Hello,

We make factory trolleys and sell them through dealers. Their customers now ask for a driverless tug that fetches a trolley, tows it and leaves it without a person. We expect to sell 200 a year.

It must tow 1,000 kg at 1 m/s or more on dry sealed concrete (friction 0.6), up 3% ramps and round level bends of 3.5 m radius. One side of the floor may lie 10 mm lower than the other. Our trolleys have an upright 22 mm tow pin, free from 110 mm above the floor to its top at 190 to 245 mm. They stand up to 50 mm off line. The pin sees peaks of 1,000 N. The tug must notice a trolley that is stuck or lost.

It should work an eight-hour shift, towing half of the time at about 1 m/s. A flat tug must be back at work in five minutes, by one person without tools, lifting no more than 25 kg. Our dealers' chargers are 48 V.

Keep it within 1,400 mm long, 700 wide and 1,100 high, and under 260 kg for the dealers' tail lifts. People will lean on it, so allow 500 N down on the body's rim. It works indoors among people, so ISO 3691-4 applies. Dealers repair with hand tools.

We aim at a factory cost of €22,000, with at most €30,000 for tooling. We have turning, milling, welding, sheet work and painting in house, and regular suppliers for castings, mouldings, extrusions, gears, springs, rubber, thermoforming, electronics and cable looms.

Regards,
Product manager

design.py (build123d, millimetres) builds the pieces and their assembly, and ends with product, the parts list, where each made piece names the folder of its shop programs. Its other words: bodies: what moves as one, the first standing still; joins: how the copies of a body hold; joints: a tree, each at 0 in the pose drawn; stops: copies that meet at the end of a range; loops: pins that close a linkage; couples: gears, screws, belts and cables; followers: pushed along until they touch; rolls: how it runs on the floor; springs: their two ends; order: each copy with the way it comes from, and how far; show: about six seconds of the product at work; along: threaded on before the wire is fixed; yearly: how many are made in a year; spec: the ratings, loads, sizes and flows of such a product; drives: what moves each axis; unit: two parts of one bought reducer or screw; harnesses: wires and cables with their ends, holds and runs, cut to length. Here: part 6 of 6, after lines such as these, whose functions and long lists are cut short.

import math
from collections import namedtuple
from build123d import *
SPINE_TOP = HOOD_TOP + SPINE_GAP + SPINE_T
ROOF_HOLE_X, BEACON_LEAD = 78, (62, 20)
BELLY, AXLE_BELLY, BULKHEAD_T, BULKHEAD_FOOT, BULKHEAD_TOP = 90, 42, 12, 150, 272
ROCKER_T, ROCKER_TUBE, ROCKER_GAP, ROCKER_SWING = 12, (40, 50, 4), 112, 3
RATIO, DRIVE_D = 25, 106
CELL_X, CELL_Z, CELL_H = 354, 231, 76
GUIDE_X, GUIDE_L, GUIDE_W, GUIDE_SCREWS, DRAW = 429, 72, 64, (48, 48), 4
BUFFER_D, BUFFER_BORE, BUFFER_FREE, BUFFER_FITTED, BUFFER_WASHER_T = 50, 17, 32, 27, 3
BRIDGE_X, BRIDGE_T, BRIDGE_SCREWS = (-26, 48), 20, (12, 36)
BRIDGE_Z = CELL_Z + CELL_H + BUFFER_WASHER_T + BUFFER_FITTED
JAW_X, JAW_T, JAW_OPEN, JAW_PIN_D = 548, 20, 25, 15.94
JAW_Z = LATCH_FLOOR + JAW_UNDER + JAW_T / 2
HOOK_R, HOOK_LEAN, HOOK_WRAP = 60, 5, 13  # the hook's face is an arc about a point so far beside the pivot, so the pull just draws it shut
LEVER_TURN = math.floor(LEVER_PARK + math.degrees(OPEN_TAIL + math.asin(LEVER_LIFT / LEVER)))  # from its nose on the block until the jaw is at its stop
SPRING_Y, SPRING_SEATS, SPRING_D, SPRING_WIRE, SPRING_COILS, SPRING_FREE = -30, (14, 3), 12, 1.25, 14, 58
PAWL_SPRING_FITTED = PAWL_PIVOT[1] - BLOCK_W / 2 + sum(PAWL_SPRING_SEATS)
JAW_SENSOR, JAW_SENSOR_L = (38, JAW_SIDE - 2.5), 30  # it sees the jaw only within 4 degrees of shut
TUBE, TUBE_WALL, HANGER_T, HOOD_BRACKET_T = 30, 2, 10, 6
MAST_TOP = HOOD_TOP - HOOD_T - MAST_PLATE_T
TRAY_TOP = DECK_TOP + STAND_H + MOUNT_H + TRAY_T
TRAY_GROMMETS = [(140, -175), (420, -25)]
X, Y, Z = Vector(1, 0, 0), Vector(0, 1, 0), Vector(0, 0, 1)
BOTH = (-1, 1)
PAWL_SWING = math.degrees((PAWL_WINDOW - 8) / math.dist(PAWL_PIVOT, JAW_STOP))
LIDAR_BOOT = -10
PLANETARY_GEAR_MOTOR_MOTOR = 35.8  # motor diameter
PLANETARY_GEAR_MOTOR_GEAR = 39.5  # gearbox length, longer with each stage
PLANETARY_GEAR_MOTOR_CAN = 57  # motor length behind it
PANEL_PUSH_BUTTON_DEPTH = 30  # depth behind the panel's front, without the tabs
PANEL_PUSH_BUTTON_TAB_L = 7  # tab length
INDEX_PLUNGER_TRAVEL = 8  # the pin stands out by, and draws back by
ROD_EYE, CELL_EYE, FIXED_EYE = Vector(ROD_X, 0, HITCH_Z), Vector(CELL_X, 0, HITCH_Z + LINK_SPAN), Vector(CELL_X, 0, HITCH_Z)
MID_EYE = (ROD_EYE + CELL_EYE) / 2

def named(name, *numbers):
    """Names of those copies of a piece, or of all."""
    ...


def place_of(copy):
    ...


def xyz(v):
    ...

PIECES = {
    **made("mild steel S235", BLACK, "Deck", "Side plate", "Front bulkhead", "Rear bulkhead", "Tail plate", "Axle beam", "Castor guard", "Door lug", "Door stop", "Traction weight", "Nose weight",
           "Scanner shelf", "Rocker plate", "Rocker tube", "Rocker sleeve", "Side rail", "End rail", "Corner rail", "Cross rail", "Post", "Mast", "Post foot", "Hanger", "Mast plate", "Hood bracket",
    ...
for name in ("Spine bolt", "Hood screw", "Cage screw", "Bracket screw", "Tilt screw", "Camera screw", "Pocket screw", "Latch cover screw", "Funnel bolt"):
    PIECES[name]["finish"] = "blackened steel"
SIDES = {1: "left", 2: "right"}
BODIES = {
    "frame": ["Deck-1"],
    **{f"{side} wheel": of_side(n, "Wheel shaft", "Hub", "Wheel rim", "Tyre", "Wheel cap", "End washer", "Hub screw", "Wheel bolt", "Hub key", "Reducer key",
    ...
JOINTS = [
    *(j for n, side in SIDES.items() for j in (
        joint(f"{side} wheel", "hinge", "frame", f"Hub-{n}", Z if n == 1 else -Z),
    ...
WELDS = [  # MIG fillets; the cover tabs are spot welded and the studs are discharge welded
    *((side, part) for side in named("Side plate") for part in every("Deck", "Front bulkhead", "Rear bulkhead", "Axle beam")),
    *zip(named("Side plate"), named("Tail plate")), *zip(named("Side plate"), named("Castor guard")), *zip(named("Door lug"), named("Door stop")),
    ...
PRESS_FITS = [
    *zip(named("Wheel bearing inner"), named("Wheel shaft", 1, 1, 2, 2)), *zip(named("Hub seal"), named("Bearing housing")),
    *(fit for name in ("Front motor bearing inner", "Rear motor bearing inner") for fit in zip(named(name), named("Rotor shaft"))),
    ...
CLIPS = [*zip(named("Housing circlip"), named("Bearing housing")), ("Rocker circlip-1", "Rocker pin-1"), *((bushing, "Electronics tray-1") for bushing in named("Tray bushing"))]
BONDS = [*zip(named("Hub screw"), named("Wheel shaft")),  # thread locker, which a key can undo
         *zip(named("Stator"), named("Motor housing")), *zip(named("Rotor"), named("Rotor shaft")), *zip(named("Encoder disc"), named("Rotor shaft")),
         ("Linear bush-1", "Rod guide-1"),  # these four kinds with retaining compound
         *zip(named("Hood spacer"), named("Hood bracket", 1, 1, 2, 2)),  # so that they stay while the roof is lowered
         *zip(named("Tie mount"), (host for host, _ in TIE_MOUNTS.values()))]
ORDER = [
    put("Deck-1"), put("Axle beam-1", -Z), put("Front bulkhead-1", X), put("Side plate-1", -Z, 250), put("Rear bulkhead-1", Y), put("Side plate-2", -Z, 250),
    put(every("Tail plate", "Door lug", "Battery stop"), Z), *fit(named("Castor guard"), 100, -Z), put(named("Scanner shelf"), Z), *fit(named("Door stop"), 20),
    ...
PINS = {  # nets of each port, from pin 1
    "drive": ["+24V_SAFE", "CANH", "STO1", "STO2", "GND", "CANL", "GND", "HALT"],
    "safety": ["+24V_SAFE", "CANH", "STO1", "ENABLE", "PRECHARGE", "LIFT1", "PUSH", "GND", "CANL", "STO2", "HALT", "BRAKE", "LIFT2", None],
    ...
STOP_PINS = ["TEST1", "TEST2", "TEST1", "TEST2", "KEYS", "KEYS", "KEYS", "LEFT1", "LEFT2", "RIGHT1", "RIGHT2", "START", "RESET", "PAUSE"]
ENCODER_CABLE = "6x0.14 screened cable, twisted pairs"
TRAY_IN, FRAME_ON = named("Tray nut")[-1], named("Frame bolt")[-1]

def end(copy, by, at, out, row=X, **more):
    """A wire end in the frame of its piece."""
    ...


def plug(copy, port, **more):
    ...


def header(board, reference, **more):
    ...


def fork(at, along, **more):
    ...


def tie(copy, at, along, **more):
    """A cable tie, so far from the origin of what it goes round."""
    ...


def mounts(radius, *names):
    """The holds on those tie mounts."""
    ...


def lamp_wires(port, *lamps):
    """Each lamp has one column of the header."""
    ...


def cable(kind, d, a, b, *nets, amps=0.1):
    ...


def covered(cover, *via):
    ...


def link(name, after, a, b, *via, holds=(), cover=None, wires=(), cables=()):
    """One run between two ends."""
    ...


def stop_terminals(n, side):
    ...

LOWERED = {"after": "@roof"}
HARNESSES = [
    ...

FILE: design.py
    {"name": "Hitch loom", "after": TRAY_IN,
     "ends": {"latch": header("Hitch", "J2"), "amplifier": header("Hitch", "J3"), "gauges": end("Load cell-1", "lead", (12.5, -12, 0), X, Y),
              "motor": end("Latch motor-1", "solder", (0, 0, -PLANETARY_GEAR_MOTOR_GEAR - PLANETARY_GEAR_MOTOR_CAN - 6), Y, pitch=0.66 * PLANETARY_GEAR_MOTOR_MOTOR),
              "sensor": end("Pin sensor-1", "lead", (6.5, 0, 6), -X, Y), "jaw": end("Jaw sensor-1", "lead", (0, 0, JAW_SENSOR_L), Z)},
     "holds": {"tie": tie("Latch motor-1", (0, -22, 52), Z), "rear": tie("Latch motor-1", (-22.5, 0, 78), Z), **mounts(4.5, "cell"), "over": fork((410, -55, 472), (-1, -3, 1))},
     "runs": [["sensor", 62, "tie", 90, [528, 22, 276], "rear"], ["jaw", 170, [555, -20, 243], [522, 15, 282], "rear"], ["motor", 42, [522, 38, 275], "rear"],
              covered("braid", "rear", 235, [480, 20, 215], "cell", 145, [*TRAY_GROMMETS[1], TRAY_TOP], "over"),
              ["gauges", 105, "cell"], ["over", 70, "latch"], ["over", 115, "amplifier"]],
     "wires": [["LATCH_A", "latch.1", "motor.1", "AWG22 flex red", 1], ["LATCH_B", "latch.5", "motor.2", "AWG22 flex blue", 1]],
     "cables": [cable("3x0.34 flexible cable", 3.6, "sensor", "latch", None, *PINS["latch"][1:4]), cable("3x0.14 flexible cable", 3, "jaw", "latch", *[None] * 5, *PINS["latch"][5:]),
                cable("4x0.14 screened cable", 4, "gauges", "amplifier", *PINS["cell"][:4])]},
    link("Scanner cable", TRAY_IN, plug("Safety scanner-1", "system"), plug("Safety controller-1", "scanner"), 142, "bridge", 180, "drives", 135, "scanner", 180, [-185, 150, 490],
         holds=mounts(3, "bridge", "drives", "scanner"), cables=[cable("6x0.34 cable", 5.6, "a", "b", *PINS["scanner"], amps=0.2)]),
    {"name": "Rear scanner cable", "after": FRAME_ON,
     "ends": {**{side: plug(f"Safety scanner-{n + 1}", "system") for n, side in SIDES.items()},
              **{f"input{n}": plug("Safety controller-1", f"{side} scanner", keyed="by label") for n, side in SIDES.items()}},
     "holds": {**mounts(3, "arch"), **mounts(5, "edge"), "post": tie("Post-4", (0, -20, 10), Z),
               **{f"cross{n}": tie("Front bulkhead-1", (BULKHEAD_T / 2, y, BULKHEAD_TOP + 3), Y) for n, y in enumerate((-135, -55, 55, 135), 1)}},
     "runs": [["left", 280, [280, -230, 305], "cross1", 82, "cross2", 112, "cross3", 82, "cross4", 180, [160, 205, 305], "post"], ["right", 130, "arch", 220, "post"],
              ["post", 130, "edge"], ["edge", 95, "input1"], ["edge", 82, "input2"]],
     "cables": [cable("6x0.34 cable", 5.6, side, f"input{n}", *PINS["scanner"], amps=0.2) for n, side in SIDES.items()]},
    *(link(f"{side.title()} speed cable", TRAY_IN, plug(f"Servo drive-{n}", "monitor", keyed="by label"), plug("Safety controller-1", f"{side} speed", keyed="by label"), *via,
           cables=[cable(ENCODER_CABLE, 4.4, "a", "b", *PINS["encoder"])]) for (n, side), via in zip(SIDES.items(), ((265, [-200, 45, 515]), (140,)))),
    {"name": "Front loom", "after": FRAME_ON,
     "ends": {"board": header("Lamp", "J2"), **{f"m{n}": plug(f"Marker lamp-{n}", "supply") for n in (1, 2, 5, 7)}, "spot": plug("Spot lamp-1", "supply"),
              "computer": plug("Computer-1", "front camera"), "camera": plug("Stereo camera-1", "data")},
     "holds": {"fork": fork((-30, 200, 495), (-3, 1, 1)), **mounts(4.5, "f1", "f2", "f3", "f4"), **mounts(2, "f5", "f6"),
               **{name: tie("End rail-1", (4, y, -TUBE / 2 - radius), Y) for name, y, radius in (("e1", 105, 4.5), ("e2", -105, 3))}},
     "runs": [covered("braid", "board", 95, "fork", 115, "f1", 110, "f2", 140, "f3", 100, "f4", 125, [-480, 160, 515], "e1", 220, "e2"),
              ["e2", 125, [-480, -160, 515], "f5", 120, "f6", 155, [-295, -225, 500], "m5"],
              ["computer", 130, "fork"], ["f2", 180, [-295, 222, 505], "m7"], ["f3", 180, [-425, 205, 490], "m2"], ["e2", 180, [-465, -175, 480], "m1"],
              ["e1", 300, [-480, 30, 400], "spot"], ["e1", 255, [-520, -20, 455], "camera"]],
     "wires": lamp_wires("front lamps", ("m1", 1), ("m5", 1), ("m2", 1), ("m7", 1), ("spot", 10)), "cables": [cable("USB cable", 4.5, "computer", "camera", amps=0.5)]},
    {"name": "Rear loom", "after": FRAME_ON,
     "ends": {"board": header("Lamp", "J4"), **{f"m{n}": plug(f"Marker lamp-{n}", "supply") for n in (3, 4, 6, 8)}, **{f"p{n}": plug(f"Line projector-{n}", "supply") for n in SIDES}},
     "holds": {"fork": fork((66, 125, 505), Z), **mounts(2.5, "post1", "side1", "tail1", "post2", "side2", "tail2"),
               **{name: tie("Cross rail-2", (18.5, y, 0), Y) for name, y in (("r1", -175), ("left", -70), ("middle", 40), ("r2", 175))}},
     "runs": [covered("braid", "board", 75, "fork", 100, "middle", 115, "left", 110, "r1", 130, "post1"), covered("braid", "fork", 70, "r2", 130, "post2"),
              *(run for n, s, side, corner in ((1, -1, "m6", "m3"), (2, 1, "m8", "m4")) for run in (
                  [f"r{n}", 175, [55, s * 215, 590], f"p{n}"], [f"post{n}", 170, [220, s * 222, 500], side], [f"post{n}", 120, f"side{n}", 125, f"tail{n}", 165, [435, s * 190, 500], corner]))],
     "wires": lamp_wires("rear lamps", ("m3", 1), ("m6", 1), ("m4", 1), ("m8", 1), ("p1", 8), ("p2", 8))},
    {"name": "Roof loom", "after": "Display screw-4",
     "ends": {"safety": plug("Safety controller-1", "stops", **LOWERED), **{f"{name}{n}": stop_terminals(n, s) for n in SIDES for name, s in (("in", 1), ("out", -1))},
              **{f"key{n}": end(f"Push button-{n}", "solder", (0, 0, -PANEL_PUSH_BUTTON_DEPTH - PANEL_PUSH_BUTTON_TAB_L), -Z, pitch=9.5) for n in (1, 2, 3)}},
     "holds": {"rail": tie("Cross rail-1", (-19, 80, 0), Y, **LOWERED), "mast": tie("Mast-1", (-19, 0, -55), Z, **LOWERED), "fork": fork((-85, 0, 640), (-1, 0, 1)),
               "s1": fork((-35, -115, 630), (1, -1, 0)), "s2": fork((-35, 115, 630), (1, 1, 0)), **mounts(3, "crest"), "keys": fork((-262, 0, 650), (-1, 0, -1))},
     "runs": [covered("braid", "safety", 130, "rail", 110, "mast", 60, "fork", 145, "crest", 130, "keys"), ["keys", 45, "key1"], ["keys", 130, "key2"], ["keys", 130, "key3"],
              *(run for n in SIDES for run in (covered("braid", "fork", 135, f"s{n}"), [f"s{n}", 65, f"in{n}"], [f"s{n}", 75, f"out{n}"]))],
     "wires": [[net, f"safety.{pin}", far, "AWG22 " + ("yellow" if pin <= 7 else "white"), 0.02]
               for pin, (net, far) in enumerate(zip(STOP_PINS, "in1.1 in1.2 in2.1 in2.2 key1.1 key2.1 key3.1 out1.1 out1.2 out2.1 out2.2 key1.2 key2.2 key3.2".split()), 1)]},
    link("Lidar cable", "@roof", end("Lidar base-1", "lead", (ROOF_HOLE_X, 0, LIDAR_BOOT), -Z), plug("Network switch-1", "lidar", fitted_in_place=True),
         160, [ROOF_HOLE_X, -2, MAST_TOP], "mast", 175, [62, 15, 585], "cross", 250, [125, 175, 520], "n1", 115, "n2", 145, [372, 215, 510], cables=[cable("Cat6", 5.5, "a", "b", amps=0.35)],
         holds={"mast": tie("Mast-2", (18, -4, 20), Z), "cross": tie("Cross rail-2", (9, 90, 18), Y), **mounts(3, "n1", "n2")}),
    link("Beacon cable", "@roof", end("Beacon base-1", "lead", (*BEACON_LEAD, -6), -Z), header("Lamp", "J3", fitted_in_place=True),
         240, [65, 15, 835], [73, 5, SPINE_TOP], [73, 5, MAST_TOP], "high", 90, "low", 215, [90, 70, 510], cables=[cable("3x0.34 cable", 3.8, "a", "b", *PINS["beacon"], amps=0.2)],
         holds={"high": tie("Mast-2", (17, 6, 35), Z), "low": tie("Mast-2", (17, 6, -50), Z)}),
    link("Display cable", "@roof", plug("Computer-1", "display"), plug("Display-1", "data"), 250, cables=[cable("USB cable", 4.5, "a", "b", amps=0.6)]),
    link("Rear camera cable", "@roof", plug("Computer-1", "rear camera"), plug("Depth camera-1", "data"), 305, [400, 70, 500], cables=[cable("USB cable", 4.5, "a", "b", amps=0.5)]),
]

product = {
    "name": "Autonomous tug for 1,000 kg trolleys",
    "yearly": 200,
    "pieces": PIECES,
    "bodies": BODIES,
    "joins": [[a, b, how] for how, pairs in (("weld", WELDS), ("press", PRESS_FITS), ("glue", BONDS), ("snap", CLIPS)) for a, b in pairs],
    "joints": JOINTS,
    "stops": [
        {"joint": "rocker", "at": ROCKER_SWING, "between": ["Rocker tube-1", "Side plate-2"]},
        {"joint": "rocker", "at": -ROCKER_SWING, "between": ["Rocker tube-1", "Side plate-1"]},
        {"joint": "hitch", "at": DRAW, "between": ["Hitch rod-1", "Rod guide-1"]},
        {"joint": "hitch", "at": -DRAW, "between": ["Hitch block-1", "Rod guide-1"]},
        {"joint": "jaw", "at": 0, "between": ["Jaw-1", "Jaw stop-1"]},
        {"joint": "jaw", "at": JAW_OPEN, "between": ["Release handle-1", "Funnel spacer-2"]},
        {"joint": "latch", "at": 0, "between": ["Latch lever-1", "Hitch block-1"]},
        *({"joint": "pawl", "at": at, "between": ["Pawl-1", "Jaw stop-1"]} for at in (0, round(PAWL_SWING, 1))),
        {"joint": "door", "at": 0, "between": ["Battery door-1", "Door buffer-1"]},
        {"joint": "door", "at": 90, "between": ["Battery door-1", "Door stop-1"]},
        {"joint": "battery", "at": 0, "between": ["Battery-1", "Battery buffer-1"]}],
    "loops": [*({"between": ["long links", f"{side} short link"], "at": xyz(MID_EYE), "axis": xyz(Y)} for side in SIDES.values()),
              {"between": ["long links", "cell"], "at": xyz(CELL_EYE), "axis": xyz(Y)}],
    "couples": [{"follows": f"{side} rotor", "drive": f"{side} wheel", "ratio": RATIO, "between": [f"Reducer input-{n}", f"Reducer output-{n}"], "unit": True} for n, side in SIDES.items()],
    "followers": [{"joint": name.lower(), "between": [f"{name}-1", "Latch lever-1"], "toward": -1} for name in ("Pawl", "Jaw")],
    "springs": [{"copy": "Jaw spring-1", "from": ["hitch", xyz(place_of("Jaw spring-1").position)], "to": ["jaw", [JAW_X + SPRING_SEATS[1], SPRING_Y, JAW_Z]]},
                {"copy": "Pawl spring-1", "from": ["hitch", xyz(place_of("Pawl spring-1").position)], "to": ["pawl", xyz(place_of("Pawl spring-1").position + Y * PAWL_SPRING_FITTED)]},
                *({"copy": copy, "from": ["frame", [CELL_X, 0, z]], "to": ["cell", [CELL_X, 0, z + s * BUFFER_FITTED]]}
                  for copy, s, z in zip(named("Draw buffer"), BOTH, (BRIDGE_Z, BRIDGE_Z + BRIDGE_T)))],
    "drives": [*({"joint": f"{side} wheel", "by": [f"Stator-{n}", f"Rotor-{n}"], "rated": 54, "peak": 100, "speed": 720, "brake": True} for n, side in SIDES.items()),
               {"joint": "latch", "by": ["Latch motor-1", "Latch motor shaft-1"], "rated": 3, "peak": 3, "speed": 360}],
    "rolls": {"along": [-1, 0, 0], "wheels": [[f"{side} {wheel}", f"{tyre}-{n}"] for wheel, tyre in (("wheel", "Tyre"), ("castor", "Castor wheel")) for n, side in SIDES.items()]},
    "order": ORDER,
    "harnesses": HARNESSES,
    "show": [
        {"light": True, "seconds": 0.3},
        {"move": {"roll": -100, "latch": LEVER_TURN, "left swivel": 180, "right swivel": 180}, "seconds": 0.8},
        {"move": {"roll": -300}, "seconds": 0.8},
        {"move": {"latch": 0}, "seconds": 0.4},
        {"move": {"roll": -200, "hitch": DRAW / 4, "left swivel": 0, "right swivel": 0}, "seconds": 0.7},
        {"move": {"roll": 500}, "seconds": 1.5},
        {"move": {"door bolt": 10, "hitch": 0}, "seconds": 0.3},
        {"move": {"door": 90}, "seconds": 0.7},
        {"move": {"plunger": INDEX_PLUNGER_TRAVEL}, "seconds": 0.2},
        {"move": {"battery": 300}, "seconds": 0.8}],
    "spec": {
        "size": [1232, 614, 980],
        "grams": 230000,
        "volts": 48, "run_hours": 8,
        "loads": [{"on": "Jaw-1", "newtons": 1000, "way": [1, 0, 0], "at": [JAW_X + HOOK_R, 0, JAW_Z]}]},
}
